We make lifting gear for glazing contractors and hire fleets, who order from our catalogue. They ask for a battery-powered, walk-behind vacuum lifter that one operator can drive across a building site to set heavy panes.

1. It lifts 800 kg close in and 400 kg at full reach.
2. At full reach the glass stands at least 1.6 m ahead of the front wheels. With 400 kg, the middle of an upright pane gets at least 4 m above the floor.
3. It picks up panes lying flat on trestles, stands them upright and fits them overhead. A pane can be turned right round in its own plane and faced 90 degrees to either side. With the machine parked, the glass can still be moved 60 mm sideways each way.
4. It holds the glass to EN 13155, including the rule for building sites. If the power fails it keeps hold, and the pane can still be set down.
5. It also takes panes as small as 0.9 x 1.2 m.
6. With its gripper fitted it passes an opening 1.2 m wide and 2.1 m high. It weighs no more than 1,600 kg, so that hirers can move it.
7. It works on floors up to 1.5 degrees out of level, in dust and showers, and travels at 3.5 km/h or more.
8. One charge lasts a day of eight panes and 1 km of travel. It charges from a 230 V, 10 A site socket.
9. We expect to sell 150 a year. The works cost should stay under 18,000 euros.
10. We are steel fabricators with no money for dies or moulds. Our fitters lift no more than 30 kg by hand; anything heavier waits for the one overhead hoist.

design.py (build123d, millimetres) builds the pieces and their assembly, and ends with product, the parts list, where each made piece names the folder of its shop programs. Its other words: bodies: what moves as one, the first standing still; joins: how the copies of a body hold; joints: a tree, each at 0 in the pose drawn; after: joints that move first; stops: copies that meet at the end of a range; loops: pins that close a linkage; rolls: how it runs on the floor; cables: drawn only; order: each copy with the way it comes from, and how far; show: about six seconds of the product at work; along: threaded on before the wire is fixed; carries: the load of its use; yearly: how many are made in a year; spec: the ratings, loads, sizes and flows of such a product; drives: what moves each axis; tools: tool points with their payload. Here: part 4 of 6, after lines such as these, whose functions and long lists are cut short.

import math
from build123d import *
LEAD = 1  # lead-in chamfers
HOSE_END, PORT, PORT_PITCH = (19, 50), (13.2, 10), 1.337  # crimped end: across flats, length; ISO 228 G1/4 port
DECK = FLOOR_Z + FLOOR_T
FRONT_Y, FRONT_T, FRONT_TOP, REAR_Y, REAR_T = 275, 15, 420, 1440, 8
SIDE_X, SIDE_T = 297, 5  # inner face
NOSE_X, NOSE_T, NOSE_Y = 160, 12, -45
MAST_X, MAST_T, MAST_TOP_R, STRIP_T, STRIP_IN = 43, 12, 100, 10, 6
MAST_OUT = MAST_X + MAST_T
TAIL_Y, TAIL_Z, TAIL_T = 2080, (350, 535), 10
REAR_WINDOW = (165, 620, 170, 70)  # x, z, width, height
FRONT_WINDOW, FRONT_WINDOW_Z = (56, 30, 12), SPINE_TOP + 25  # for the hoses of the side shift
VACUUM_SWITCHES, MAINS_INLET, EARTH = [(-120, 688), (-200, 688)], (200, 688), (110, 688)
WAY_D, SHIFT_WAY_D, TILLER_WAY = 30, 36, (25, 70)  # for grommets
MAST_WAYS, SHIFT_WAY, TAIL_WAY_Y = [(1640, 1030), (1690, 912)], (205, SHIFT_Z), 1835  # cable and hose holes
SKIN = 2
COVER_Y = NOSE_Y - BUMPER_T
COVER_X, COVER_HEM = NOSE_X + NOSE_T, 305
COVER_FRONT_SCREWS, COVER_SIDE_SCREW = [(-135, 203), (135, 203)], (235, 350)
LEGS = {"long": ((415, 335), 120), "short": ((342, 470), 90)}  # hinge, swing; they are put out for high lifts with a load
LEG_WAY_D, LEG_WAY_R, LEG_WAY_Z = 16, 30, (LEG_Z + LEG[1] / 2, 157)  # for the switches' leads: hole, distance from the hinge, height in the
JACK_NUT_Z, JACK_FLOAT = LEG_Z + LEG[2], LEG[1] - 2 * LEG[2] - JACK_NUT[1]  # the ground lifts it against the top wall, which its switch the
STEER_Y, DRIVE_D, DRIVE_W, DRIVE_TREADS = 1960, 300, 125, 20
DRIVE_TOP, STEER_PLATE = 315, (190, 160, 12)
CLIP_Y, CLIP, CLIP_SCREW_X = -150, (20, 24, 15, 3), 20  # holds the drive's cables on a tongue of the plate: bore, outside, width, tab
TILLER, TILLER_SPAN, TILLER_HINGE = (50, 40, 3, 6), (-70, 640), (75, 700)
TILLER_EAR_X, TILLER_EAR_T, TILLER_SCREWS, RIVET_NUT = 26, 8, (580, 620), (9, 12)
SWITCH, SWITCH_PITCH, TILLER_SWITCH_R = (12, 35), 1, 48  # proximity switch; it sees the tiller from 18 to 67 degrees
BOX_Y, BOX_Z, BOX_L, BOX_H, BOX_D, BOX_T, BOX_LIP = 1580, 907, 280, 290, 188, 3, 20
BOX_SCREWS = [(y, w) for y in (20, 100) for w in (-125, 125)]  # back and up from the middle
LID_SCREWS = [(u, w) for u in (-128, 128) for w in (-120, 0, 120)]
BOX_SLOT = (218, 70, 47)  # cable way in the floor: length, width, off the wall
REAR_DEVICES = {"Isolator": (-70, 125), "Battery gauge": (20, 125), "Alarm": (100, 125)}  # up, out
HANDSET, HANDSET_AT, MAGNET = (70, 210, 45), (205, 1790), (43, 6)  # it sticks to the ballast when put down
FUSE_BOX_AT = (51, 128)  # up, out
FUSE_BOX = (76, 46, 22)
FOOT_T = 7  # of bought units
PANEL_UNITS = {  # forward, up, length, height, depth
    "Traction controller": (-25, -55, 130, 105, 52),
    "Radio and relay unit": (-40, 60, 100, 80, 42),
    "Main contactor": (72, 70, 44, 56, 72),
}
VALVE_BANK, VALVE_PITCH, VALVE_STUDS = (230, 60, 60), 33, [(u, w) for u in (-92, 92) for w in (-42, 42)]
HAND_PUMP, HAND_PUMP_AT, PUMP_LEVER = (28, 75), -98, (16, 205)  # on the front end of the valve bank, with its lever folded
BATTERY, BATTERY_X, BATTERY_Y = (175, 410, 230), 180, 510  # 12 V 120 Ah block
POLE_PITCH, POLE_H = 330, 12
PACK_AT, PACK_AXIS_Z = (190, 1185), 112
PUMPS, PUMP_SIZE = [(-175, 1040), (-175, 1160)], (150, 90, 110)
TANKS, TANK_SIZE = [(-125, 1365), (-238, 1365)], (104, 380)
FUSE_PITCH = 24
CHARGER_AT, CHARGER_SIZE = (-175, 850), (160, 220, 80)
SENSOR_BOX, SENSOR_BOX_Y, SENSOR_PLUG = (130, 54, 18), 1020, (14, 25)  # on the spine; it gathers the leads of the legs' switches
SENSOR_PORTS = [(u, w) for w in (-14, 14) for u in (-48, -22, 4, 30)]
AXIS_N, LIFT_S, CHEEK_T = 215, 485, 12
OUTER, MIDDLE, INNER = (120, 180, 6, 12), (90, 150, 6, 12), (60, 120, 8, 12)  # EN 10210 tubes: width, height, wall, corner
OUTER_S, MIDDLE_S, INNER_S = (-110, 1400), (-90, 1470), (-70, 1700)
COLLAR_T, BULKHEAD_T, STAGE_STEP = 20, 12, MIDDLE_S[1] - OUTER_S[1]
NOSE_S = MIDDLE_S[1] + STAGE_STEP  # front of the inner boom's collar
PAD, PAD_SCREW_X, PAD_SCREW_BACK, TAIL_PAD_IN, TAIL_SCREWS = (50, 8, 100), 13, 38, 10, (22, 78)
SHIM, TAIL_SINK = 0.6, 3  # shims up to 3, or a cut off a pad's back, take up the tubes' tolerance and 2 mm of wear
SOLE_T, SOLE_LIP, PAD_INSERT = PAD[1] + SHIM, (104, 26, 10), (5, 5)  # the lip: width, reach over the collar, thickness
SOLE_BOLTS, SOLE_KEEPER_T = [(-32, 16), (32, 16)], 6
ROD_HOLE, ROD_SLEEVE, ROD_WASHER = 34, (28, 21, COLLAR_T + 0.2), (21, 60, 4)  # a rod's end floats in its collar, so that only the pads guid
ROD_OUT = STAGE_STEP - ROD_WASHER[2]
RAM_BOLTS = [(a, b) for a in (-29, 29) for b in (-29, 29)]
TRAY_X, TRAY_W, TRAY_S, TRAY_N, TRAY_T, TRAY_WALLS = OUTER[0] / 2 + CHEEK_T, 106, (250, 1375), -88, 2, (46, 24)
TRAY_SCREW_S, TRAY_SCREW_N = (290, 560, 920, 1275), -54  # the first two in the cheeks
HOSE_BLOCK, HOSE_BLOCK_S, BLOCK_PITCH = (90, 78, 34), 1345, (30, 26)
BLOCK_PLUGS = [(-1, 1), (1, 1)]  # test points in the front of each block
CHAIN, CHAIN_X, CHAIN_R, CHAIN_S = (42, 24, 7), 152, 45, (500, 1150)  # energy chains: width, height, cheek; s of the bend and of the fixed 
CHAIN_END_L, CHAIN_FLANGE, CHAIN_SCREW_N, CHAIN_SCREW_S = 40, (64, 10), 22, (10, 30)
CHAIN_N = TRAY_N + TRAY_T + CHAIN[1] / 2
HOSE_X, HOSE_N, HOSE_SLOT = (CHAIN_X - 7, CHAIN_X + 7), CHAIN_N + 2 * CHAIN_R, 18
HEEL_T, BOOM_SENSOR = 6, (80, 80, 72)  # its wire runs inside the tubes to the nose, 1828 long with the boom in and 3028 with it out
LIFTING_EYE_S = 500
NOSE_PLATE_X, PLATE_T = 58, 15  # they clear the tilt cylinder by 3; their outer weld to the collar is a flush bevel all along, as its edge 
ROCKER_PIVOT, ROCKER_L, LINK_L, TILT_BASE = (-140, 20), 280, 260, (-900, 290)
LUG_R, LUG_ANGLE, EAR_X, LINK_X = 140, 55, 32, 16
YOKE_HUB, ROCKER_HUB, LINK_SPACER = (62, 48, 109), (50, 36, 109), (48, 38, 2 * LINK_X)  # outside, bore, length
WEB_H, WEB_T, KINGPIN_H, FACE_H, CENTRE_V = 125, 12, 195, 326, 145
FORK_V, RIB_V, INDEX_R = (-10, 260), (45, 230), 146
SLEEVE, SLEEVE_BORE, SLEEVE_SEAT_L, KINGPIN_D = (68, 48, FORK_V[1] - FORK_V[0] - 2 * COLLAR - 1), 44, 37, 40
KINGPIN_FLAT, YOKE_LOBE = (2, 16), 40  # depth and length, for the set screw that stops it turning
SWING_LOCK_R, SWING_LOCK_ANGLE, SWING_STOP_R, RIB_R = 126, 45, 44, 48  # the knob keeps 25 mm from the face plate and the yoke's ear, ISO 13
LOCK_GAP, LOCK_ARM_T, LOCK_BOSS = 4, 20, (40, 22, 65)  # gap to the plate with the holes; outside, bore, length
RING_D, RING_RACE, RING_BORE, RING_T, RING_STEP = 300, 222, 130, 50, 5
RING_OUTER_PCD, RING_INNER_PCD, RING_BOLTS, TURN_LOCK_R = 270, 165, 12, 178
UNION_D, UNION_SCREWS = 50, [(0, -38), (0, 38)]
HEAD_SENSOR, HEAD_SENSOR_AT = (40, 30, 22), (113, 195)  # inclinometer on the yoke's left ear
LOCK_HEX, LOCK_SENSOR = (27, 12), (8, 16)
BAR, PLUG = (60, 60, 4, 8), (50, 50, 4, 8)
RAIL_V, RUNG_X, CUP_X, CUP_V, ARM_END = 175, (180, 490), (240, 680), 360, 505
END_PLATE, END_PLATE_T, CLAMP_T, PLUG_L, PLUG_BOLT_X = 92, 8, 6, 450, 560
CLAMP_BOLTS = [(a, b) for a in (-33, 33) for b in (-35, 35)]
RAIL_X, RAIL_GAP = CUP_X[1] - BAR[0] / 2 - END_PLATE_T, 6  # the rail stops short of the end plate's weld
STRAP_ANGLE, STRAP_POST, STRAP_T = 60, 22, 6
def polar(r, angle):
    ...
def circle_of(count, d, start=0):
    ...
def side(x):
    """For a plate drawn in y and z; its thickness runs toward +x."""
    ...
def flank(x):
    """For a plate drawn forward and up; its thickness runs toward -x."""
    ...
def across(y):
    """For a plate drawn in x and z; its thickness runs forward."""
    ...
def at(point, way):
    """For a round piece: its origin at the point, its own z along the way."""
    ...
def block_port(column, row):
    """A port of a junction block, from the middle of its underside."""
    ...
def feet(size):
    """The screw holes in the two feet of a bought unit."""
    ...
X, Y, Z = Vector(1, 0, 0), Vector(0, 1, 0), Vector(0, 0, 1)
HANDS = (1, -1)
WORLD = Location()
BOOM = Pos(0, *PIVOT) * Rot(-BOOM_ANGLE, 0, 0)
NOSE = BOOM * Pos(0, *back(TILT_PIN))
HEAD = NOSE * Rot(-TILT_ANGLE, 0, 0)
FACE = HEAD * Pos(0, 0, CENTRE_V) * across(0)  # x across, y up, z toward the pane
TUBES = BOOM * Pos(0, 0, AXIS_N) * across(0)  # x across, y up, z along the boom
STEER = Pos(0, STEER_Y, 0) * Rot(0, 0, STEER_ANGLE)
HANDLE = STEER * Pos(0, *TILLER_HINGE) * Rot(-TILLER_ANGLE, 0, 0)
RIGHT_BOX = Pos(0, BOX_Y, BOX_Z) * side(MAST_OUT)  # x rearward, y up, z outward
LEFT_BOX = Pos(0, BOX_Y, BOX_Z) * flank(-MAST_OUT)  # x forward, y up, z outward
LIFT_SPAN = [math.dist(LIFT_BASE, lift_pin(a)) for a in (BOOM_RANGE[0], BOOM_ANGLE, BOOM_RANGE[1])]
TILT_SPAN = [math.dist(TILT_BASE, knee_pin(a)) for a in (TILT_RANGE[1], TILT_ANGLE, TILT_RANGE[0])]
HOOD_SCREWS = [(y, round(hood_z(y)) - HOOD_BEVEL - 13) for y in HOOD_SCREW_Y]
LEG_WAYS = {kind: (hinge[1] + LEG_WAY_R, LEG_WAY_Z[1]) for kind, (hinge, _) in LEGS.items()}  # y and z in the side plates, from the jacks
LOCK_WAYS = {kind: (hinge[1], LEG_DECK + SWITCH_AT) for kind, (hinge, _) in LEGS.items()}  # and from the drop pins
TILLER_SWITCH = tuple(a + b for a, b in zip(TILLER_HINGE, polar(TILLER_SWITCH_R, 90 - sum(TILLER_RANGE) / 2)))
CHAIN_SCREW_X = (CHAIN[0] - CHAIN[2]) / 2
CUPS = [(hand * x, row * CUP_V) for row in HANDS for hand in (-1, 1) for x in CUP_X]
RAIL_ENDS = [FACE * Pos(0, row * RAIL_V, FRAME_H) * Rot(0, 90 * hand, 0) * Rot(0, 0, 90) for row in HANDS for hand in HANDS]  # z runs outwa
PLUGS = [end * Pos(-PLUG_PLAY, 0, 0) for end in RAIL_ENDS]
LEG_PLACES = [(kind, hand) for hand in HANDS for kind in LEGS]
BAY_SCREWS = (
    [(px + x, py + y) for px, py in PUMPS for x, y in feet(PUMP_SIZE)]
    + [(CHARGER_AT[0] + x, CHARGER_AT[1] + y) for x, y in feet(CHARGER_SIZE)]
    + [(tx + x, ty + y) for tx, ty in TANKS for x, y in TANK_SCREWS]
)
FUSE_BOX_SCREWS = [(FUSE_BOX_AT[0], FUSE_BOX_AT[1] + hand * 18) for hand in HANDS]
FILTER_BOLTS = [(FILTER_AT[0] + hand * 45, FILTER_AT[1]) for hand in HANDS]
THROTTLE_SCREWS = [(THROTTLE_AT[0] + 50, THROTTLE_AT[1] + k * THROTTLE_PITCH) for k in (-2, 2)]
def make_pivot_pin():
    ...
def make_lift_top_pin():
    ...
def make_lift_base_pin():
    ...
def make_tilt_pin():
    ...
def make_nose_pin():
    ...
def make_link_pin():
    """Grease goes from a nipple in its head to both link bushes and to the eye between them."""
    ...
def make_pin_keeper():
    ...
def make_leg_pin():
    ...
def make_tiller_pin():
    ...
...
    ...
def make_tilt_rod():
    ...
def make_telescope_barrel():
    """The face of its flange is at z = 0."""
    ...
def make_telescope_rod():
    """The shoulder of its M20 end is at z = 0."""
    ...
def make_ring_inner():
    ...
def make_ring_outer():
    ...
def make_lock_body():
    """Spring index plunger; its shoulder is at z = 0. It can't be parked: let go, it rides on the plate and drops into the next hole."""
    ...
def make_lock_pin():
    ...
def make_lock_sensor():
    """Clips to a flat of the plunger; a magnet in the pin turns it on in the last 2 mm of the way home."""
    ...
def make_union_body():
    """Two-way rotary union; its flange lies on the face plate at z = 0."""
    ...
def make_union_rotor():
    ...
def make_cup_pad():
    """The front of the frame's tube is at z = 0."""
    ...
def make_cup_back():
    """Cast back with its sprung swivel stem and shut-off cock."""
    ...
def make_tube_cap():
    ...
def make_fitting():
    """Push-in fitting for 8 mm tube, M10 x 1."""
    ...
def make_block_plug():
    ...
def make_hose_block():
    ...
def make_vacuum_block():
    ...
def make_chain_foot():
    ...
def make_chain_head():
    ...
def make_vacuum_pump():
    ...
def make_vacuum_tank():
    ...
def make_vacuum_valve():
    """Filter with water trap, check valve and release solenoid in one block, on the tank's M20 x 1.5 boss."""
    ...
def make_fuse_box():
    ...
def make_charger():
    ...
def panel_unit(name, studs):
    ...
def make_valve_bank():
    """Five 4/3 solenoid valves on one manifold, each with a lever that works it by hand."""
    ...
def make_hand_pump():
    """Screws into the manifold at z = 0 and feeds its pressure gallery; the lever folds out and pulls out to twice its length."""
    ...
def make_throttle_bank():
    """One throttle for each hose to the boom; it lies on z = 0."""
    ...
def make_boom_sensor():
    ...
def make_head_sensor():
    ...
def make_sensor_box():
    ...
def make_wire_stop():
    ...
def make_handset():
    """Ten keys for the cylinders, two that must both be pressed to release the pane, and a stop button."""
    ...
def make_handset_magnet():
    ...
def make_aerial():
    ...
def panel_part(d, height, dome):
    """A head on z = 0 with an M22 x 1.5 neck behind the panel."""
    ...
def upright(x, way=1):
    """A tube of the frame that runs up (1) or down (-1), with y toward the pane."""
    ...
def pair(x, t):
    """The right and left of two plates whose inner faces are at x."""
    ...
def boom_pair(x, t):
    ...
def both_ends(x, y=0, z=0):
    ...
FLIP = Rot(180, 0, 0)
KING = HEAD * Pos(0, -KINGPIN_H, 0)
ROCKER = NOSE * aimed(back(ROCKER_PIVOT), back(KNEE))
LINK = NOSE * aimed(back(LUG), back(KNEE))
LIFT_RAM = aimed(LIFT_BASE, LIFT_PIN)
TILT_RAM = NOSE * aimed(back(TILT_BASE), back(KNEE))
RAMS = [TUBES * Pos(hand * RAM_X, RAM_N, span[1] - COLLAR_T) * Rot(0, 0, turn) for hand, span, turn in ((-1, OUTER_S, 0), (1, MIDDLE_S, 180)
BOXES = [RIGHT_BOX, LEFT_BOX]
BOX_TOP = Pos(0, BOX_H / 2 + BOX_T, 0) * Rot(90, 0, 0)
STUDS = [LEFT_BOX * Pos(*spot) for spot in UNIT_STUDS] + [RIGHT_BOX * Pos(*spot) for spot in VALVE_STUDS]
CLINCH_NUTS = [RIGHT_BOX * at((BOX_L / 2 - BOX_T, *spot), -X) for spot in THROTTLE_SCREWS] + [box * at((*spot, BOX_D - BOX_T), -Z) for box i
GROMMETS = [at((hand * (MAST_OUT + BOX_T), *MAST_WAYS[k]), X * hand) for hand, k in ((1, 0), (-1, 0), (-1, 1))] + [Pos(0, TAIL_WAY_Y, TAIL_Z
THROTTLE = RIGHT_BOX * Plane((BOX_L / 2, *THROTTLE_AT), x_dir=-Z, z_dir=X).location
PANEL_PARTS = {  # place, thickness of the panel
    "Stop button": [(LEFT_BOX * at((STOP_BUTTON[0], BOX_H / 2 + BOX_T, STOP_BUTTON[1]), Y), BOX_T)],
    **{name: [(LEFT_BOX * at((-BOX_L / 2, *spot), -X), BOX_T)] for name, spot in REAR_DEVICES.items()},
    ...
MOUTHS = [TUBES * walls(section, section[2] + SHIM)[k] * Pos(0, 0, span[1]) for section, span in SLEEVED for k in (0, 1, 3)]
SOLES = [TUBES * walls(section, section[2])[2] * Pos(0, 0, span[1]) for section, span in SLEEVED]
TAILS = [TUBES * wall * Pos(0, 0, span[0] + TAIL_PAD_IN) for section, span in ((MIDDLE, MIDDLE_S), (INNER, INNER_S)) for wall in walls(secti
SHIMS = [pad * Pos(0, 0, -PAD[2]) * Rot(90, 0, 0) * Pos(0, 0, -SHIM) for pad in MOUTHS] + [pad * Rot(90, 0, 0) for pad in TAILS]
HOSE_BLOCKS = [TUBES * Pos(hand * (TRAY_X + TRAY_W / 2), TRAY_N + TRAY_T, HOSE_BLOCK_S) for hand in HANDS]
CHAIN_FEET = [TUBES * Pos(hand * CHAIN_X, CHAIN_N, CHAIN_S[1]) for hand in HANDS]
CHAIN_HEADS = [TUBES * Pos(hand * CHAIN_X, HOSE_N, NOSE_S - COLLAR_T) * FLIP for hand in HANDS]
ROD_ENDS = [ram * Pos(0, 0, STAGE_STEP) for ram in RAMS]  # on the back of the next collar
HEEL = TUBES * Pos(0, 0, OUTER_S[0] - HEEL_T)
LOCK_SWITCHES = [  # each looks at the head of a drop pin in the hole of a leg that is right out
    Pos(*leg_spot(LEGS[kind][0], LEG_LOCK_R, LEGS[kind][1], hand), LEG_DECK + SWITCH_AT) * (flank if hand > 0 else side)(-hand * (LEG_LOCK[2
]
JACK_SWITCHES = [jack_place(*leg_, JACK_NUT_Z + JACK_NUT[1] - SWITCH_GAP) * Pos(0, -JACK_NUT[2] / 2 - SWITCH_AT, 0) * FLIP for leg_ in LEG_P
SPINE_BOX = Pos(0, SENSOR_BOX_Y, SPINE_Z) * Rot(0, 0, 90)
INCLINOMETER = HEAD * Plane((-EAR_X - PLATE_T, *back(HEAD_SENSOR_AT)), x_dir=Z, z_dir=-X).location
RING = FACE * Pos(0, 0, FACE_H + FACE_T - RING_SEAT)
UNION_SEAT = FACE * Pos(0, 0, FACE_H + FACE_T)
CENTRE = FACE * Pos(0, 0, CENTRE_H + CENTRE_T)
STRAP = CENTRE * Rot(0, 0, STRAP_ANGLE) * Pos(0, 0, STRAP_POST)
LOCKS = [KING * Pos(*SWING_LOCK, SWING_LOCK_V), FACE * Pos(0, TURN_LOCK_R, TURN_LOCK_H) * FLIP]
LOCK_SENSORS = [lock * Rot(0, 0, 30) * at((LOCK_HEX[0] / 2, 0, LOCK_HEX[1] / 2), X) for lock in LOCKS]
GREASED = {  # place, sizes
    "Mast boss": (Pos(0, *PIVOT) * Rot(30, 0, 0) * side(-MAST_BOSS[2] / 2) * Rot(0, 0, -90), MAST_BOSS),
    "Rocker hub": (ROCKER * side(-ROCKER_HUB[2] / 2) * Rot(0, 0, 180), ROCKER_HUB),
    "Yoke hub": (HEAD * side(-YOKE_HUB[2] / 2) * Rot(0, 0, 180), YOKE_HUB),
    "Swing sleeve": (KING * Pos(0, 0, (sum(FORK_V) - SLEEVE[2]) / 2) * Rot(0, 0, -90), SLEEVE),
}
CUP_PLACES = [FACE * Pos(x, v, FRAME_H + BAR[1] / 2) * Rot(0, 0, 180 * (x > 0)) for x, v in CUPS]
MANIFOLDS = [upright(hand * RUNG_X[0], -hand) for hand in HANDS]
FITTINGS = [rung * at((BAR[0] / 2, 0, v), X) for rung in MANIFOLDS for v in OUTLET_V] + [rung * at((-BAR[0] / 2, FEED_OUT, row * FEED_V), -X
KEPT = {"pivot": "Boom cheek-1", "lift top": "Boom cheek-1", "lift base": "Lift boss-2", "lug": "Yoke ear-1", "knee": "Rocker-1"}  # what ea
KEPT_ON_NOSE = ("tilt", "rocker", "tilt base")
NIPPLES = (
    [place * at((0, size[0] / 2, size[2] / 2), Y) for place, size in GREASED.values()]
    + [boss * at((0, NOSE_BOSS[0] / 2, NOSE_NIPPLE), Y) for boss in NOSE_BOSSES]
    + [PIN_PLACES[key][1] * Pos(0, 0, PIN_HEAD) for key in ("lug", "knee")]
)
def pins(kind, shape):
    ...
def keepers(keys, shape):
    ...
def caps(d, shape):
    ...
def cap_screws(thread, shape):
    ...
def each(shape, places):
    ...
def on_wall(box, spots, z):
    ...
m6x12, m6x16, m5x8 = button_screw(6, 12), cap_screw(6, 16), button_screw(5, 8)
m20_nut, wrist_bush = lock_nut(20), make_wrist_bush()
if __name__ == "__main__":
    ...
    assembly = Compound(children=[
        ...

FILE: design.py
        *each(hex_bolt(10, 16), [at((SIDE_X + SIDE_T, *spot), X) for spot in FILTER_BOLTS]),  # Filter bolt
        *each(make_vacuum_pump(), on_wall(WORLD, PUMPS, DECK)),  # Vacuum pump
        *each(make_vacuum_tank(), on_wall(WORLD, TANKS, DECK)),  # Vacuum tank
        *each(make_vacuum_valve(), on_wall(WORLD, TANKS, DECK + TANK_SIZE[1])),  # Vacuum valve
        Pos(*CHARGER_AT, DECK) * make_charger(),  # Charger-1
        SPINE_BOX * make_sensor_box(),  # Sensor box-1
        *each(m6x16, on_wall(WORLD, BAY_SCREWS, DECK + FOOT_T) + on_wall(SPINE_BOX, feet(SENSOR_BOX), FOOT_T)),  # Bay screw
        at((EARTH[0], REAR_Y - REAR_T, EARTH[1]), -Y) * ring(6.4, 12, 1.6),  # Earth washer-1
        at((EARTH[0], REAR_Y - REAR_T - 1.6, EARTH[1]), -Y) * cap_screw(6, 8),  # Earth screw-1
        # boxes
        RIGHT_BOX * make_right_box_wall(),  # Right box wall-1
        LEFT_BOX * make_left_box_wall(),  # Left box wall-1

        *each(make_box_floor(), [box * Pos(0, -BOX_H / 2, 0) * Rot(90, 0, 0) for box in BOXES]),  # Box floor
        RIGHT_BOX * BOX_TOP * make_right_box_top(),  # Right box top-1
        LEFT_BOX * BOX_TOP * make_left_box_top(),  # Left box top-1
        *each(cap_screw(8, 12), [box * Pos(hand * y, w, BOX_T) for hand, box in zip(HANDS, BOXES) for y, w in BOX_SCREWS]),  # Box screw
        *each(make_box_lid(), [box * Pos(0, 0, BOX_D) for box in BOXES]),  # Box lid
        *each(make_clinch_nut(), CLINCH_NUTS),  # Clinch nut
        *each(m5x8, [place for box in BOXES for place in on_wall(box, LID_SCREWS, BOX_D + SKIN)]),  # Lid screw
        RIGHT_BOX * Pos(0, 0, BOX_T) * make_valve_bank(),  # Valve bank-1
        RIGHT_BOX * Pos(HAND_PUMP_AT, 0, BOX_T + VALVE_BANK[2]) * make_hand_pump(),  # Hand pump-1
        THROTTLE * make_throttle_bank(),  # Throttle bank-1
        LEFT_BOX * Pos(*PANEL_UNITS["Traction controller"][:2], BOX_T) * panel_unit("Traction controller", [(u, 35) for u in (-45, -15, 15, 45)]),  # Traction controller-1
        LEFT_BOX * Pos(*PANEL_UNITS["Radio and relay unit"][:2], BOX_T) * panel_unit("Radio and relay unit", []),  # Radio and relay unit-1
        LEFT_BOX * Pos(*PANEL_UNITS["Main contactor"][:2], BOX_T) * panel_unit("Main contactor", [(0, -14), (0, 14)]),  # Main contactor-1
        *each(stud(6, 18), STUDS),  # Unit stud
        *each(lock_nut(6), [place * Pos(0, 0, BOX_T + FOOT_T) for place in STUDS]),  # Unit nut
        LEFT_BOX * Plane((BOX_L / 2 - BOX_T, *FUSE_BOX_AT), x_dir=Z, z_dir=-X).location * make_fuse_box(),  # Fuse box-1
        *each(button_screw(5, 10), [LEFT_BOX * at((BOX_L / 2, *spot), X) for spot in FUSE_BOX_SCREWS]),  # Fuse box screw
        *each(grommet(WAY_D, BOX_T + MAST_T), GROMMETS),  # Grommet
        HANDLE * at((0, -TILLER[1] / 2, TILLER_WAY[1]), -Y) * grommet(TILLER_WAY[0], TILLER[2]),  # Tiller grommet-1
        at((COVER_X, *SHIFT_WAY), X) * grommet(SHIFT_WAY_D, NOSE_T),  # Shift grommet-1
        *each(edge_trim(*BOX_SLOT[:2], 15, BOX_T), [box * Pos(0, -BOX_H / 2, BOX_SLOT[2]) * Rot(-90, 0, 0) for box in BOXES]),  # Slot trim
        *each(edge_trim(*REAR_WINDOW[2:], 25, REAR_T), [Pos(hand * REAR_WINDOW[0], REAR_Y, REAR_WINDOW[1]) * Rot(-90, 0, 0) for hand in HANDS]),  # Window trim
        Pos(0, 0, FRONT_WINDOW_Z) * across(FRONT_Y) * edge_trim(*FRONT_WINDOW, FRONT_T),  # Front trim-1
        *each(button_screw(5, 12), [RIGHT_BOX * at((BOX_L / 2 + FOOT_T, *spot), X) for spot in THROTTLE_SCREWS]),  # Throttle screw
        PANEL_PARTS["Stop button"][0][0] * panel_part(44, 46, 12),  # Stop button-1
        PANEL_PARTS["Isolator"][0][0] * panel_part(50, 40, 4),  # Isolator-1
        PANEL_PARTS["Battery gauge"][0][0] * panel_part(52, 14, 2),  # Battery gauge-1
        PANEL_PARTS["Alarm"][0][0] * panel_part(32, 22, 8),  # Alarm-1
        *each(panel_part(44, 20, 2), [place for place, _ in PANEL_PARTS["Vacuum switch"]]),  # Vacuum switch
        PANEL_PARTS["Mains inlet"][0][0] * panel_part(40, 24, 4),  # Mains inlet-1
        PANEL_PARTS["Aerial"][0][0] * make_aerial(),  # Aerial-1
        *each(panel_part(52, 26, 3), [place for place, _ in PANEL_PARTS["Vacuum gauge"]]),  # Vacuum gauge
        Pos(*HANDSET_AT, TAIL_Z[1]) * make_handset(),  # Handset-1
        Pos(*HANDSET_AT, TAIL_Z[1]) * make_handset_magnet(),  # Handset magnet-1
        *each(nut(22), [place * Pos(0, 0, -t) * FLIP for places in PANEL_PARTS.values() for place, t in places]),  # Panel nut
        # hood and nose cover
        Pos() * make_hood_top(),  # Hood top-1
        Pos() * make_right_hood_bevel(),  # Right hood bevel-1
        Pos() * make_left_hood_bevel(),  # Left hood bevel-1
        *each(make_hood_skirt(), pair(SIDE_X + SIDE_T, SKIN)),  # Hood skirt
        across(FRONT_Y) * make_hood_face(),  # Hood face-1
        *each(m5x8, [end for spot in HOOD_SCREWS for end in both_ends(SIDE_X + SIDE_T + SKIN, *spot)]),  # Hood screw
        Pos() * make_nose_cover(),  # Nose cover-1
        *each(make_cover_side(), pair(COVER_X, SKIN)),  # Cover side
        *each(m6x12, both_ends(COVER_X + SKIN, *COVER_SIDE_SCREW) + [at((x, COVER_Y - SKIN, z), -Y) for x, z in COVER_FRONT_SCREWS]),  # Cover screw
        # boom
        LIFT_RAM * make_lift_barrel(),  # Lift barrel-1
        LIFT_RAM * at(LIFT_PORT, -Z) * make_hose_end(),  # Hose end-1
        LIFT_RAM * Pos(0, 0, LIFT_SPAN[1]) * make_lift_rod(),  # Lift rod-1
        TUBES * make_outer_boom(),  # Outer boom-1
        *each(make_boom_cheek(), [BOOM * plate for plate in boom_pair(OUTER[0] / 2, CHEEK_T)]),  # Boom cheek
        BOOM * Pos(0, 0, AXIS_N - OUTER[1] / 2 - 25) * across(-LIFT_S - 45) * make_cheek_web(),  # Cheek web-1
        HEEL * make_heel_plate(),  # Heel plate-1
        HEEL * FLIP * make_boom_sensor(),  # Boom sensor-1
        *each(m6x16, on_wall(HEEL * FLIP, feet(BOOM_SENSOR), FOOT_T)),  # Sensor screw
        BOOM * Pos(0, -LIFTING_EYE_S, AXIS_N + OUTER[1] / 2) * flank(PLATE_T / 2) * make_lifting_eye(),  # Lifting eye-1
        TUBES * Pos(0, 0, OUTER_S[1] - COLLAR_T) * make_outer_collar(),  # Outer collar-1
        *each(make_tray_pad(), [BOOM * Pos(0, -s, AXIS_N + TRAY_SCREW_N) * plate for s in TRAY_SCREW_S[2:] for plate in boom_pair(OUTER[0] / 2, CHEEK_T)]),  # Tray pad
        TUBES * make_right_tray(),  # Right tray-1
        TUBES * make_left_tray(),  # Left tray-1
        *each(m6x12, [TUBES * end for s in TRAY_SCREW_S for end in both_ends(TRAY_X + TRAY_T, TRAY_SCREW_N, s)]),  # Tray screw
        HOSE_BLOCKS[0] * make_hose_block(),  # Hose block-1
        HOSE_BLOCKS[1] * make_vacuum_block(),  # Vacuum block-1
        *each(m6x12, [place * at((x, -TRAY_T, 0), -Y) for place in HOSE_BLOCKS for x in (-25, 25)]),  # Block screw
        *each(make_block_plug(), [place * Pos(*block_port(*port), HOSE_BLOCK[2] / 2) for place in HOSE_BLOCKS for port in BLOCK_PLUGS]),  # Block plug
        *each(make_chain_foot(), CHAIN_FEET),  # Chain foot
        *each(button_screw(5, 10), [place * at((-hand * CHAIN_SCREW_X, -CHAIN[1] / 2 - TRAY_T, s), -Y) for hand, place in zip(HANDS, CHAIN_FEET) for s in CHAIN_SCREW_S]),  # Chain foot screw
        TUBES * make_middle_boom(),  # Middle boom-1
        TUBES * Pos(0, 0, MIDDLE_S[1] - COLLAR_T) * make_middle_collar(),  # Middle collar-1
        TUBES * make_inner_boom(),  # Inner boom-1
        TUBES * Pos(0, 0, NOSE_S - COLLAR_T) * make_inner_collar(),  # Inner collar-1
        *each(make_chain_head(), CHAIN_HEADS),  # Chain head
        *each(cap_screw(6, 30), [place * at((0, row * CHAIN_SCREW_N, -COLLAR_T), -Z) for place in CHAIN_HEADS for row in HANDS]),  # Chain head screw
        TUBES * Pos(0, 0, INNER_S[1]) * make_nose_bulkhead(),  # Nose bulkhead-1
        TUBES * Pos(0, 0, INNER_S[1] + BULKHEAD_T) * make_wire_stop(),  # Wire stop-1
        *each(make_nose_plate(), [NOSE * plate for plate in boom_pair(NOSE_PLATE_X, PLATE_T)]),  # Nose plate
        *each(make_pad_shim(), SHIMS),  # Pad shim
        *each(make_tail_pad(), TAILS),  # Tail pad
        *each(sunk_screw(5, 10), [pad * at((0, PAD[1] - TAIL_SINK, z), Y) for pad in TAILS for z in TAIL_SCREWS]),  # Tail screw
        *each(make_mouth_pad(), MOUTHS),  # Mouth pad
        *each(make_sole_pad(), SOLES),  # Sole pad
        *each(make_sole_keeper(), [pad * Pos(0, 0, SOLE_LIP[2]) for pad in SOLES]),  # Sole keeper
        *each(hex_bolt(8, 25), [place for pad in SOLES for place in on_wall(pad, SOLE_BOLTS, SOLE_LIP[2] + SOLE_KEEPER_T)]),  # Sole bolt
        *each(insert(*PAD_INSERT), [pad * at((hand * PAD_SCREW_X, 0, -PAD_SCREW_BACK), Y) for pad in MOUTHS for hand in HANDS]),  # Pad insert
        *each(cap_screw(5, 12), [pad * at((hand * PAD_SCREW_X, OUTER[2] + SHIM, -PAD_SCREW_BACK), Y) for pad in MOUTHS[:3] for hand in HANDS]),  # Outer pad screw
        *each(cap_screw(5, 12), [pad * at((hand * PAD_SCREW_X, MIDDLE[2] + SHIM, -PAD_SCREW_BACK), Y) for pad in MOUTHS[3:] for hand in HANDS]),  # Middle pad screw
        *each(make_telescope_barrel(), RAMS),  # Telescope barrel
        *each(make_telescope_rod(), [ram * Pos(0, 0, ROD_OUT) for ram in RAMS]),  # Telescope rod
        *each(cap_screw(10, 35), [place for ram in RAMS for place in on_wall(ram, RAM_BOLTS, COLLAR_T)]),  # Flange screw
        *each(make_rod_sleeve(), ROD_ENDS),  # Rod sleeve
        *each(ring(*ROD_WASHER), [end * Pos(0, 0, z) for z in (ROD_SLEEVE[2], -ROD_WASHER[2]) for end in ROD_ENDS]),  # Rod washer
        *each(m20_nut, [end * Pos(0, 0, ROD_SLEEVE[2] + ROD_WASHER[2]) for end in ROD_ENDS]),  # Rod nut
        # tilt linkage
        TILT_RAM * make_tilt_barrel(),  # Tilt barrel-1
        TILT_RAM * Pos(0, 0, TILT_SPAN[1]) * make_tilt_rod(),  # Tilt rod-1
        *each(make_rocker(), [ROCKER * plate for plate in pair(EAR_X, PLATE_T)]),  # Rocker
        GREASED["Rocker hub"][0] * make_rocker_hub(),  # Rocker hub-1
        *each(make_rocker_bush(), [ROCKER * end for end in both_ends(ROCKER_HUB[2] / 2)]),  # Rocker bush
        *each(make_tilt_link(), [LINK * plate for plate in pair(LINK_X, PLATE_T)]),  # Tilt link
        *each(make_link_bush(), [LINK * Pos(0, 0, z) * plate for plate in pair(LINK_X, PLATE_T) for z in (0, LINK_L)]),  # Link bush
        LINK * side(-LINK_X) * make_link_spacer(),  # Link spacer-1
        # wrist
        *each(make_yoke_ear(), [HEAD * plate for plate in boom_pair(EAR_X, PLATE_T)]),  # Yoke ear
        GREASED["Yoke hub"][0] * make_yoke_hub(),  # Yoke hub-1
        HEAD * across(-WEB_H) * make_yoke_web(),  # Yoke web-1
        KING * Pos(0, 0, FORK_V[0] - PLATE_T) * make_index_plate(),  # Index plate-1
        KING * Pos(0, 0, FORK_V[1]) * make_yoke_top(),  # Yoke top-1
        INCLINOMETER * make_head_sensor(),  # Head sensor-1
        *each(m6x16, on_wall(INCLINOMETER, feet(HEAD_SENSOR), FOOT_T)),  # Sensor screw
        *each(wrist_bush, [HEAD * end for end in both_ends(YOKE_HUB[2] / 2)] + [KING * at((0, 0, sum(FORK_V) / 2 + way * SLEEVE[2] / 2), Z * way) for way in HANDS]),  # Wrist bush
        KING * Pos(0, 0, sum(FORK_V) / 2) * make_kingpin(),  # Kingpin-1
        KING * at((KINGPIN_D / 2 - KINGPIN_FLAT[0] + 20, 0, FORK_V[1] + PLATE_T / 2), X) * set_screw(8, 20),  # Kingpin screw-1
        GREASED["Swing sleeve"][0] * make_swing_sleeve(),  # Swing sleeve-1
        *each(make_swing_rib(), [KING * Pos(0, 0, v) for v in RIB_V]),  # Swing rib
        KING * Pos(0, (KINGPIN_H - FACE_H - SWING_STOP_R) / 2, RIB_V[1] + PLATE_T) * side(-PLATE_T / 2) * make_swing_stop(),  # Swing stop-1
        KING * Pos(0, 0, FORK_V[0] + LOCK_GAP + LEAD) * make_lock_arm(),  # Lock arm-1
        *each(make_lock_boss(), [place * FLIP for place in LOCKS]),  # Lock boss
        *each(make_grease_nipple(), NIPPLES),  # Grease nipple
        FACE * Pos(0, 0, FACE_H) * make_face_plate(),  # Face plate-1
        *each(make_lock_body(), LOCKS),  # Lock body
        *each(make_lock_pin(), LOCKS),  # Lock pin
        *each(make_lock_sensor(), LOCK_SENSORS),  # Lock sensor
        RING * make_ring_inner(),  # Inner ring-1
        RING * make_ring_outer(),  # Outer ring-1
        *each(cap_screw(12, 50), on_wall(RING, circle_of(RING_BOLTS, RING_INNER_PCD, 15), RING_T - 13)),  # Inner ring screw
        UNION_SEAT * make_union_body(),  # Union body-1
        UNION_SEAT * Rot(0, 0, STRAP_ANGLE) * make_union_rotor(),  # Union rotor-1
        *each(m6x16, on_wall(UNION_SEAT, UNION_SCREWS, 6) + on_wall(STRAP, [(-12, 0), (12, 0)], STRAP_T)),  # Union screw
        # cup frame
        CENTRE * FLIP * make_centre_plate(),  # Centre plate-1
        *each(make_rail(), RAIL_ENDS[::2]),  # Rail
        *each(make_manifold_rung(), MANIFOLDS),  # Manifold rung
        *each(make_rung(), [upright(hand * RUNG_X[1]) for hand in HANDS]),  # Rung
        *each(make_cup_arm(), [upright(hand * CUP_X[0], row) for row in HANDS for hand in HANDS]),  # Cup arm
        *each(cap_screw(12, 35), on_wall(CENTRE, [spot for k, spot in enumerate(circle_of(RING_BOLTS, RING_OUTER_PCD, STRAP_ANGLE)) if k % 6], 0)),  # Outer ring screw
        *each(make_strap_post(), on_wall(STRAP, circle_of(2, RING_OUTER_PCD), -STRAP_POST)),  # Strap post
        STRAP * make_union_strap(),  # Union strap-1
        *each(cap_screw(12, 60), on_wall(STRAP, circle_of(2, RING_OUTER_PCD), STRAP_T)),  # Strap screw
        *each(make_rail_extension(), PLUGS),  # Rail extension
        *each(make_end_plate(), [end * Pos(0, 0, RAIL_X) for end in PLUGS]),  # End plate
        *each(cap_screw(10, 70), [end * at((PLUG[0] / 2, 0, PLUG_BOLT_X), X) for end in PLUGS]),  # Extension screw
        *each(lock_nut(10), [end * at((-BAR[0] / 2, 0, PLUG_BOLT_X), -X) for end in RAIL_ENDS]),  # Extension nut
        *each(make_end_bar(), [upright(hand * CUP_X[1]) for hand in HANDS]),  # End bar
        *each(make_clamp_plate(), [end * Pos(0, 0, CUP_X[1] + BAR[0] / 2) for end in PLUGS]),  # Clamp plate
        *each(hex_bolt(8, 75), [place for end in PLUGS for place in on_wall(end, CLAMP_BOLTS, CUP_X[1] + BAR[0] / 2 + CLAMP_T)]),  # Clamp bolt
        *each(make_tube_cap(), [upright(x, v // CUP_V) * Pos(0, 0, ARM_END) for x, v in CUPS]),  # Tube cap
        *each(make_cup_sleeve(), [cup * Pos(0, 0, -BAR[1]) for cup in CUP_PLACES]),  # Cup sleeve
        *each(make_cup_pad(), CUP_PLACES),  # Cup pad
        *each(make_cup_back(), CUP_PLACES),  # Cup back
        *each(ring(17, 30, 3), [cup * Pos(0, 0, -BAR[1]) * FLIP for cup in CUP_PLACES]),  # Cup washer
        *each(lock_nut(16), [cup * Pos(0, 0, -BAR[1] - 3) * FLIP for cup in CUP_PLACES]),  # Cup nut
        *each(make_fitting(), FITTINGS),  # Fitting
        # pins and their caps
        *pins("Pivot pin", make_pivot_pin()),  # Pivot pin
        *pins("Lift top pin", make_lift_top_pin()),  # Lift top pin
        *pins("Lift base pin", make_lift_base_pin()),  # Lift base pin
        *pins("Tilt pin", make_tilt_pin()),  # Tilt pin
        *pins("Nose pin", make_nose_pin()),  # Nose pin
        *pins("Link pin", make_link_pin()),  # Link pin
        *pins("Tiller pin", make_tiller_pin()),  # Tiller pin
        *pins("Shift pin", make_shift_pin()),  # Shift pin
        *pins("Leg pin", make_leg_pin()),  # Leg pin
        *keepers(KEPT, make_pin_keeper()),  # Pin keeper
        *keepers(KEPT_ON_NOSE, make_pin_keeper()),  # Nose keeper
        *caps(30, make_cap_30()),  # Cap 30
        *caps(42, make_cap_42()),  # Cap 42
        *caps(54, make_cap_54()),  # Cap 54
        *caps(62, make_cap_62()),  # Cap 62
        *cap_screws(8, sunk_screw(8, 20)),  # Cap screw 8
        *cap_screws(12, sunk_screw(12, 30)),  # Cap screw 12
    ])


# ================================================================ cables and hoses
def where(place, *point):
    return [round(v, 3) for v in (place * Pos(*point)).position]


def toward(place, way):
    return [round(v, 6) for v in (place * Pos(way)).position - place.position]


def on(body, place, *corners):
    """Corners of a route that a body carries."""
    return [(body, (place * Pos(*corner)).position, None) for corner in corners]


def heading(way, corners):
    """The same corners, passed along a way; between two of them the route is an S-bend."""
    return [(body, spot, way) for body, spot, _ in corners]


def fixed(*corners):
    return on("chassis", WORLD, *corners)


def coil(bodies, place, spine, u, w, quarters):
    """Coiled tube about a line or an arc, a point at each quarter turn from u toward w; on an arc, w follows the spine."""
    line, points = Edge.make_three_point_arc(*spine) if len(spine) > 2 else Edge.make_line(*spine), []
    for i, k in enumerate(quarters):
        t, (c, s) = i / (len(quarters) - 1), polar(1, 90 * k)
        v = w or (line % t).cross(u)
        way = (v * c - u * s) * COIL_R * math.pi / 2 * (len(quarters) - 1) + (line % t) * line.length
        points.append((bodies[min(int(t * len(bodies)), len(bodies) - 1)], (place * Pos(line @ t + (u * c + v * s) * COIL_R)).position, Vector(toward(place, way.normalized()))))
    return points


def route(d, finish, corners, radius=0):
    """Straight runs between the corners, bent to four diameters unless a radius is given."""
    spots = [spot for _, spot, _ in corners]
    ways = [(b - a).normalized() for a, b in zip(spots, spots[1:])]
    slopes = [0, *[0 if c[2] else math.tan(math.radians(a.get_angle(b)) / 2) for c, a, b in zip(corners[1:], ways, ways[1:])], 0]
    room = [0.98 * (b - a).length / max(s + t, 1e-6) for a, b, s, t in zip(spots, spots[1:], slopes, slopes[1:])]
    through = []
    for k, (body, spot, way) in enumerate(corners):
        if slopes[k] < 1e-3:
            through.append((body, spot, way or ways[min(k, len(ways) - 1)]))
        else:
            setback = slopes[k] * min(radius or 4 * d, room[k - 1], room[k])
            through += [(body, spot - ways[k - 1] * setback, ways[k - 1]), (body, spot + ways[k] * setback, ways[k])]
    return {"d": d, "finish": finish, "through": [[body, [round(v, 2) for v in spot], [round(v, 4) for v in way]] for body, spot, way in through]}


RED, DARK, GREY, PALE, EARTHED = "#b3261e rubber", "black rubber", "#55585e rubber", "#dcdad6 plastic", "#7fae2b rubber"
LEAD_D, GUARD_D = 3.5, 44  # the switches' leads; the guard round the hoses at the boom's heel
HOSE_D, TUBE_D, COIL_R = 12, 8, 25  # DN6 hose SAE 100R7, 19 MPa, least bend radius 35; polyurethane vacuum tube
POLE_Z, POLE_Y = DECK + BATTERY[2] + POLE_H + 10, (BATTERY_Y - POLE_PITCH / 2, BATTERY_Y + POLE_PITCH / 2)
FUSE_Y, FUSE_Z = POLE_Y[1] + 36, DECK + BATTERY[2] + POLE_H + 28  # the tops of the fuses' studs
PORT_X, PORT_Z = (80, 104), BOX_Z - VALVE_BANK[1] / 2  # the A and B ports under the valve bank
WINDOW_Z = (REAR_WINDOW[1] - 12, REAR_WINDOW[1] + 12)
LANE_X, LANE_N, OUTWARD = TRAY_X + 12, TRAY_N + TRAY_T + 7, Vector(toward(TUBES, Z))
VALVE_Z, NECK_Y, SWITCH_Y = DECK + TANK_SIZE[1] + 20, BOX_Y + BOX_L / 2 - 36, REAR_Y - 36
WAY_Y, WAY_Z = MAST_WAYS[1]
FUSES_Y, FUSES_Z = BOX_Y - BOX_L / 2 + BOX_T + FUSE_BOX[2] / 2, [BOX_Z + FUSE_BOX_AT[0] + way * FUSE_BOX[1] / 2 for way in (-1, 1)]


def to_drive(x, y, z, lane, gland):
    """Down inside the mast, through a hanging loop that has 100 to spare at either lock, and through the clip on the steering plate."""
    dx, high = lane[0], DRIVE_TOP - CLIP[1] / 2 + lane[1]
    loop = fixed((x, y, z), (x, 1655, 420), (x, 1655, 150), (x, 1725, 150)) + heading(Z, fixed((x, 1725, 235)))
    return loop + heading(Vector(toward(STEER, Y)), on("steering", STEER, (dx, CLIP_Y - CLIP[2], high))) + on("steering", STEER, (dx, CLIP_Y + 45 + dx, high), (gland, CLIP_Y + 45 + dx, 255), (gland, -30, 233))


def power_cables():
    (front, rear), (px, py) = POLE_Y, PACK_AT
    return [
        route(10, DARK, fixed((BATTERY_X, front, POLE_Z), (-BATTERY_X, front, POLE_Z))),  # series link
        route(10, RED, fixed((-BATTERY_X - FUSE_PITCH, FUSE_Y, FUSE_Z + 5), (-BATTERY_X - FUSE_PITCH, 790, FUSE_Z + 5), (-107, 1150, 625), (-107, 1492, 625), (-107, 1492, 832), (-185, 1600, 832), (-185, NECK_Y, 832))),  # fuse to isolator
        route(10, RED, fixed((-176, NECK_Y, 843), (-176, 1630, 843), (-176, 1590, 963), (-200, 1508, 963), (-140, 1508, 963))),  # isolator to contactor
        route(10, RED, fixed((-140, 1508, 991), (-222, 1508, 991), (-222, 1560, 887), (-120, 1560, 887))),  # contactor to controller
        route(10, RED, fixed((-125, 1560, 880), (-125, 1560, 642), (-125, 1400, 642), (-90, 1080, 665), (px, 1080, 450), (px + 15, py + 140, 450), (px + 15, py + 140, 354))),  # on to the pack
        route(10, DARK, fixed((BATTERY_X, rear, POLE_Z), (BATTERY_X, 720, POLE_Z), (285, 860, 520), (285, py + 205, 520), (px, py + 205, 400), (px, py + 205, 310))),  # minus to the pack
        route(10, DARK, fixed((BATTERY_X - 10, rear, POLE_Z), (100, rear, POLE_Z), (-143, 1100, 622), (-143, 1590, 622), (-125, 1590, 700), (-125, 1590, 887))),  # minus to controller
        route(9, RED, fixed((-120, 1620, 887), (-170, 1620, 887), (-170, WAY_Y + 6, WAY_Z)) + to_drive(6, WAY_Y + 6, WAY_Z, (5, 2), -135)),  # drive motor
        route(9, DARK, fixed((-124, 1650, 887), (-124, WAY_Y - 6, WAY_Z)) + to_drive(-6, WAY_Y - 6, WAY_Z, (-5, 2), -146)),
        route(6, GREY, fixed((-90, 1670, 897), (-90, WAY_Y, WAY_Z - 9)) + to_drive(-20, WAY_Y, WAY_Z - 9, (0, -6), -157)),  # brake and Hall sensors
    ]


def loom(k, x, z, *rest):
    """From the relay unit down through the box's floor and forward through the rear plate at x, z."""
    pin_x, pin_y, pin_z = -77 - 5.5 * (k % 5), 1533 - 9 * (k // 5), 932 + 9 * (k // 5)
    return fixed((pin_x, 1570, pin_z), (pin_x, pin_y, pin_z), (pin_x, pin_y, 740), (x, pin_y, z + 30), (x, 1470, z), *rest)

def control_cables():
    (cx, cy), (way_y, way_z) = CHARGER_AT, MAST_WAYS[0]
    looms = [
        *[loom(k, x, 630, (x, 1290, 630), (tx + 8, 1290, VALVE_Z + 45), (tx + 8, ty - 13, VALVE_Z + 45)) for k, x, (tx, ty) in zip((2, 3), (-185, -206), TANKS)],
        loom(4, -171, 610, (-171, 1250, 610), (-140, 1200, 500)) + on("lift barrel", LIFT_RAM, (-75, LIFT_VALVE[0], LIFT_VALVE[1] + 40), (-35, LIFT_VALVE[0], LIFT_VALVE[1] + 40)),
        loom(5, -178, 610, (-178, 1110, 610), (170, 1110, 420), (170, 1325, 420), (170, 1325, 354)),
        *[loom(k, x, 635, (x, 1350, 635), (sx + 6, 1350, sz), (sx + 6, SWITCH_Y, sz)) for k, x, (sx, sz) in zip((6, 7), (-192, -199), VACUUM_SWITCHES)],
        loom(8, -164, 640, (-164, 1160, 640), (-60, 1150, 400)) + on("chassis", SPINE_BOX, (54, 0, 70), (54, 0, SENSOR_BOX[2])),
    ]
    return [
        *[route(5, GREY, corners) for corners in looms],
        route(5, RED, fixed((-112, 1556, 1019), (-112, 1556, 990), (-112, 1530, 990))),  # stop button to the contactor's coil
        route(5, RED, fixed((-120, 1564, 1019), (-120, 1564, 995), (-135, 1600, 995), (-100, 1600, 995))),  # and to the relay unit
        route(6, RED, fixed((-BATTERY_X, FUSE_Y, FUSE_Z + 3), (-BATTERY_X, 780, FUSE_Z + 3), (-96, 1150, 636), (-96, 1481, 636), (-96, 1481, 815), (-172, 1600, 815), (-174, NECK_Y, 831))),  # control rail: its own fuse to the isolator
        route(6, RED, fixed((-187, NECK_Y, 842), (-205, 1630, 860), (-205, 1590, 1022), (-210, FUSES_Y, 1022), (-210, FUSES_Y, FUSES_Z[1]))),  # isolator to fuse box
        route(6, RED, fixed((-160, FUSES_Y, FUSES_Z[1]), (-160, FUSES_Y, 1022), (-160, 1620, 1022), (-150, 1620, 950), (-100, 1620, 950))),  # three fused cores on to the relay unit
        route(5, DARK, fixed((-210, FUSES_Y, FUSES_Z[0]), (-210, FUSES_Y, 905), (-150, 1540, 905), (-150, 1590, 890), (-120, 1590, 887))),  # the minus bar's return
        route(5, DARK, fixed((-100, 1590, 935), (-122, 1590, 935), (-122, 1590, 890))),  # its return
        *[route(5, GREY, fixed((-100, 1655, z), (-180, 1655, z), (-180, NECK_Y, z))) for z in (930, 1003)],  # gauge, alarm
        route(5, GREY, fixed((-85, 1640, 927), (-85, 1640, 905))),  # throttle and interlock to the controller
        route(7, GREY, fixed((-88, way_y, 1007), (-88, way_y, way_z), (144, way_y, way_z), (144, way_y, 992))),  # valve loom
        route(7, DARK, fixed((-92, 1670, 936), (-92, WAY_Y, WAY_Z + 9), (22, WAY_Y, WAY_Z + 9), (22, 1720, 450), (0, TAIL_WAY_Y, 450), (0, TAIL_WAY_Y, 900), (0, STEER_Y - 40, 900))
              + on("tiller", HANDLE, (0, -70, 35), (0, -9.5, 76), (0, -10.5, TILLER_SPAN[1]))),
        route(4, GREY, on("steering", STEER, (-TILLER_EAR_X - SWITCH[1], *TILLER_SWITCH), (-105, *TILLER_SWITCH), (-105, 0, 760))
              + on("tiller", HANDLE, (-6, -70, 35), (-6, -9.5, 76), (-6, -10.5, TILLER_SPAN[1]))),  # tiller switch
        route(5, GREY, fixed((-100, 1665, 950), (-118, 1665, 950), (-118, 1665, 690), (-90, 1760, 690), (-90, 1760, 1090))
              + on("boom", BOOM, (-110, 170, 0)) + on("boom", HEEL, (0, -90, -30), (0, -BOOM_SENSOR[1] / 2, -30))),  # boom sensor
        route(1, "stainless steel", on("boom", HEEL, (0, 0, 0)) + on("inner", TUBES, (0, 0, INNER_S[1] + BULKHEAD_T))),  # its measuring wire
        route(4, DARK, fixed((-195, 1650, 1019), (-195, 1650, 985), (-100, 1650, 985))),  # aerial
        route(6, RED, fixed((cx - 32, cy - 60, DECK + 70), (cx - 32, cy - 60, 330), (FUSE_PITCH - BATTERY_X, cy - 60, FUSE_Z + 3), (FUSE_PITCH - BATTERY_X, FUSE_Y, FUSE_Z + 3))),  # charger
        route(6, DARK, fixed((cx + 32, cy - 60, DECK + 70), (cx + 32, cy - 60, 440), (BATTERY_X, POLE_Y[1] - 6, 440), (BATTERY_X, POLE_Y[1] - 6, POLE_Z - 5))),
        route(5, GREY, fixed((cx - 48, cy + 60, DECK + 70), (cx - 48, cy + 60, 420), (-238, 1250, 622), (-238, 1490, 622), (-96, 1610, 690), (-96, 1610, 800))),  # no travel while it charges
        route(4, EARTHED, fixed((MAINS_INLET[0] - 8, SWITCH_Y, EARTH[1]), (MAINS_INLET[0] - 8, 1375, EARTH[1]), (EARTH[0] + 6, 1375, EARTH[1]), (EARTH[0] + 6, REAR_Y - REAR_T - 3, EARTH[1]))),
        route(7, DARK, fixed((MAINS_INLET[0], SWITCH_Y, MAINS_INLET[1]), (MAINS_INLET[0], 1050, 670), (cx, 1000, 450), (cx, cy + 60, 400), (cx, cy + 60, DECK + 70))),
    ]


def vacuum_cables():
    """Each circuit runs from its own fuse through its own switch to its pump; the alarm has a fuse of its own and a loop through both switches."""
    runs, (alarm_up, alarm_out) = [], REAR_DEVICES["Alarm"]
    ax, az, ((near, sz), (far, _)) = -MAST_OUT - alarm_out, BOX_Z + alarm_up, VACUUM_SWITCHES
    for k, ((sx, _), (px, py)) in enumerate(zip(VACUUM_SWITCHES, PUMPS[::-1])):
        fuse, slot, lane = -156 - 14 * k, -76 - 8 * k, -157 - 7 * k
        runs += [
            fixed((fuse, FUSES_Y, FUSES_Z[0]), (fuse, FUSES_Y, 895 - 10 * k), (slot, 1508, 870 - 10 * k), (slot, 1508, 740), (lane, 1508, 640), (lane, 1470, 610), (lane, 1365, 610), (sx, 1365, sz - 7), (sx, SWITCH_Y, sz - 7)),
            fixed((sx, SWITCH_Y, sz + 7), (sx, py + 60, sz + 7), (px - 20, py, 330), (px - 20, py, DECK + 88)),
        ]
    runs += [
        fixed((-184, FUSES_Y, FUSES_Z[1]), (-184, FUSES_Y, az + 5), (ax - 4, NECK_Y, az + 5)),
        fixed((ax + 6, NECK_Y, az + 2), (ax + 6, 1636, az + 2), (-132, 1636, 940), (-130, 1636, 740), (-171, 1600, 640), (-171, 1380, 640), (far + 5, 1380, sz - 5), (far + 5, SWITCH_Y, sz - 5)),
        fixed((far + 5, SWITCH_Y, sz + 5), (far + 5, 1385, sz + 5), ((near + far) / 2, 1385, sz + 22), (near - 5, 1385, sz + 7), (near - 5, SWITCH_Y, sz + 7)),
    ]
    return [route(5, GREY, corners) for corners in runs]


def leg_cables():
    """From the switches of the drop pins and the jacks through the side plates, and behind the batteries to the box on the spine."""
    runs = []
    for k, (kind, hand) in enumerate(LEG_PLACES):
        x, (way_y, low), (lock_y, high), middle = LEGS[kind][0][0], LEG_WAYS[kind], LOCK_WAYS[kind], LEG_WAY_Z[0]
        name, inside, outside, end = f"{'right' if hand > 0 else 'left'} {kind}", hand * (x - 10), hand * (x - 33), JACK_SWITCHES[k].position.Y
        jack = (on(f"{name} nut", JACK_SWITCHES[k], (0, 0, SWITCH[1]), (0, 0, SWITCH[1] + 18)) + on(f"{name} leg", WORLD, (inside, end - 80, JACK_NUT_Z + 5), (inside, way_y + 80, middle), (inside, way_y - 2, middle), (outside, way_y - 2, middle))
                + fixed((outside, way_y + 18, middle + 30), (outside, way_y + 45, middle + 30), (outside, way_y + 45, low), (outside, way_y - 2, low)))  # its loop hangs free, and has 50 to spare with the leg right out
        lock = on("chassis", LOCK_SWITCHES[k], (0, 0, SWITCH[1]), (0, 0, SWITCH[1] + 15)) + fixed((hand * (SIDE_X + 20), lock_y, high))
        for j, (corners, y, z) in enumerate(((jack, way_y - 2, low), (lock, lock_y, high))):
            n, port = 2 * (k % 2) + j, SENSOR_PORTS[2 * k + j]
            lane, level, top = hand * (SIDE_X - 20 + 6 * (k % 2)), 235 + 6 * n + 20 * j, SENSOR_BOX[2] + SENSOR_PLUG[1]
            runs.append(corners + fixed((lane, y, z), (lane, 730, level), (hand * 66, 730, level), (hand * 66, SENSOR_BOX_Y + port[0], level))
                        + on("chassis", SPINE_BOX, (port[0], -hand * 66, top + 18), (*port, top + 18), (*port, top)))
    return [route(LEAD_D, DARK, corners) for corners in runs]


def head_cables():
    """The bus goes on from the boom sensor through the left energy chain to the head, with a tee for the tilt cylinder; it crosses tilt and swing on their axes."""
    floor, x, beside = TRAY_N + TRAY_T + 3, -CHAIN_X, -NOSE_PLATE_X - PLATE_T - 18
    tee = on("inner", TUBES, (x, HOSE_N + 6, NOSE_S + 4))
    chain = (on("boom", HEEL, (-20, -BOOM_SENSOR[1] / 2, -30), (-20, -75, -30), (-112, -75, -30)) + on("boom", TUBES, (-112, floor, TRAY_S[0] - 20), (-112, floor, 1235), (x, floor, 1235), (x, CHAIN_N - 6, CHAIN_S[1] + CHAIN_END_L))
             + heading(-OUTWARD, on("middle", TUBES, (x, CHAIN_N - 6, CHAIN_S[0] + CHAIN_R))) + heading(Vector(toward(TUBES, Y)), on("middle", TUBES, (x, CHAIN_N + CHAIN_R, CHAIN_S[0] - 6)))
             + heading(OUTWARD, on("middle", TUBES, (x, HOSE_N + 6, CHAIN_S[0] + CHAIN_R))) + tee)
    stub = tee + on("inner", TUBES, (x, HOSE_N + 6, NOSE_S + 22), (-110, 200, NOSE_S + 22)) + on("tilt barrel", TILT_RAM, (-100, 72, 95), (-30, 72, 95))
    nose = (on("inner", TUBES, (x, HOSE_N + 6, NOSE_S + 24), (beside, 50, NOSE_S + 40)) + on("inner", NOSE, (beside, 250, 40), (beside, 0, 0))
            + on("yoke", INCLINOMETER, (-90, 75, 30), (0, 45, 14), (0, HEAD_SENSOR[1] / 2, 14)))
    locks = []
    for k, sensor in enumerate(LOCK_SENSORS):
        v, behind = FORK_V[1] + 40 + 6 * k, KINGPIN_H - FACE_H + 6
        start = on("yoke", INCLINOMETER, (14 - 6 * k, HEAD_SENSOR[1] / 2, 14), (14 - 6 * k, 32 + 6 * k, 14)) + on("yoke", KING, (-70, 100 + 6 * k, v), (0, 0, v))
        down = [(62, behind, 100), (-20, behind, 100)] if k == 0 else []
        locks.append(start + on("bracket", KING, (75, -70, v), *([(62, behind, v - 20)] if k == 0 else []), *down) + on("bracket", sensor, (0, 0, LOCK_SENSOR[1] + 30), (0, 0, LOCK_SENSOR[1])))
    return [route(5, DARK, corners) for corners in (chain + nose, stub)] + [route(LEAD_D, DARK, corners) for corners in locks]


def from_valve(y, k, lane):
    """From a port of the valve bank down to its lane through the rear plate."""
    return fixed((PORT_X[k], y, PORT_Z), (PORT_X[k], y, 740), (lane, y, WINDOW_Z[k]))


def at_block(k, port, way):
    """The tip of a hose end on a junction block, passed outward (1) or back (-1)."""
    return heading(OUTWARD * way, on("boom", HOSE_BLOCKS[k], (*block_port(*port), -HOSE_BLOCK[2] / 2 - HOSE_END[1])))


def heel_loop(dx, dn):
    """A place in the guarded bundle that rises past the boom's pivot and leans forward to the tray, clear of the tiller and the hands on it."""
    free = heading(Vector(0.2, 0, 1).normalized(), fixed((180 + dx, 1742 + dn, 1075))) + heading(Vector(toward(BOOM, Vector(0, *polar(1, 156)))), on("boom", BOOM, (220 + dx, dn / 3 - 60, dn + 20)))
    return free + on("boom", BOOM, (216 + dx, dn / 2 - 190, dn + 67), (212 + dx, dn / 2 - 260, dn + 130))


def along_tray(hand, level, port, start=TRAY_S[0] - 60):
    """Stacked along the tray's inner wall, and up to a port of its junction block."""
    lane = hand * LANE_X, LANE_N + HOSE_D * level
    return on("boom", TUBES, (*lane, start)) + heading(OUTWARD, on("boom", TUBES, (*lane, 1080))) + at_block(HANDS.index(hand), port, 1)


def rolling_loop(x, low, top, bend):
    """Runs back along the tray, turns up and runs forward again; the bend travels with the middle boom."""
    return on("middle", TUBES, (x, low, bend), (x, top, bend))


def in_chain(x, port):
    """From a junction block through an energy chain."""
    return at_block(x < 0, port, -1) + heading(-OUTWARD, on("boom", TUBES, (x, CHAIN_N, CHAIN_S[1] + CHAIN_END_L))) + rolling_loop(x, CHAIN_N, HOSE_N, CHAIN_S[0])


def energy_chains():
    _, h, cheek = CHAIN
    strands = [(hand * CHAIN_X + x, off) for hand in HANDS for x in (-CHAIN_SCREW_X, CHAIN_SCREW_X) for off in ((cheek - h) / 2, 0, (h - cheek) / 2)]
    return [
        route(cheek, "black plastic", on("boom", TUBES, (x, CHAIN_N + off, CHAIN_S[1])) + rolling_loop(x, CHAIN_N + off, HOSE_N - off, CHAIN_S[0] + off)
              + on("inner", TUBES, (x, HOSE_N - off, NOSE_S - COLLAR_T - CHAIN_END_L)), CHAIN_R - off)
        for x, off in strands
    ]
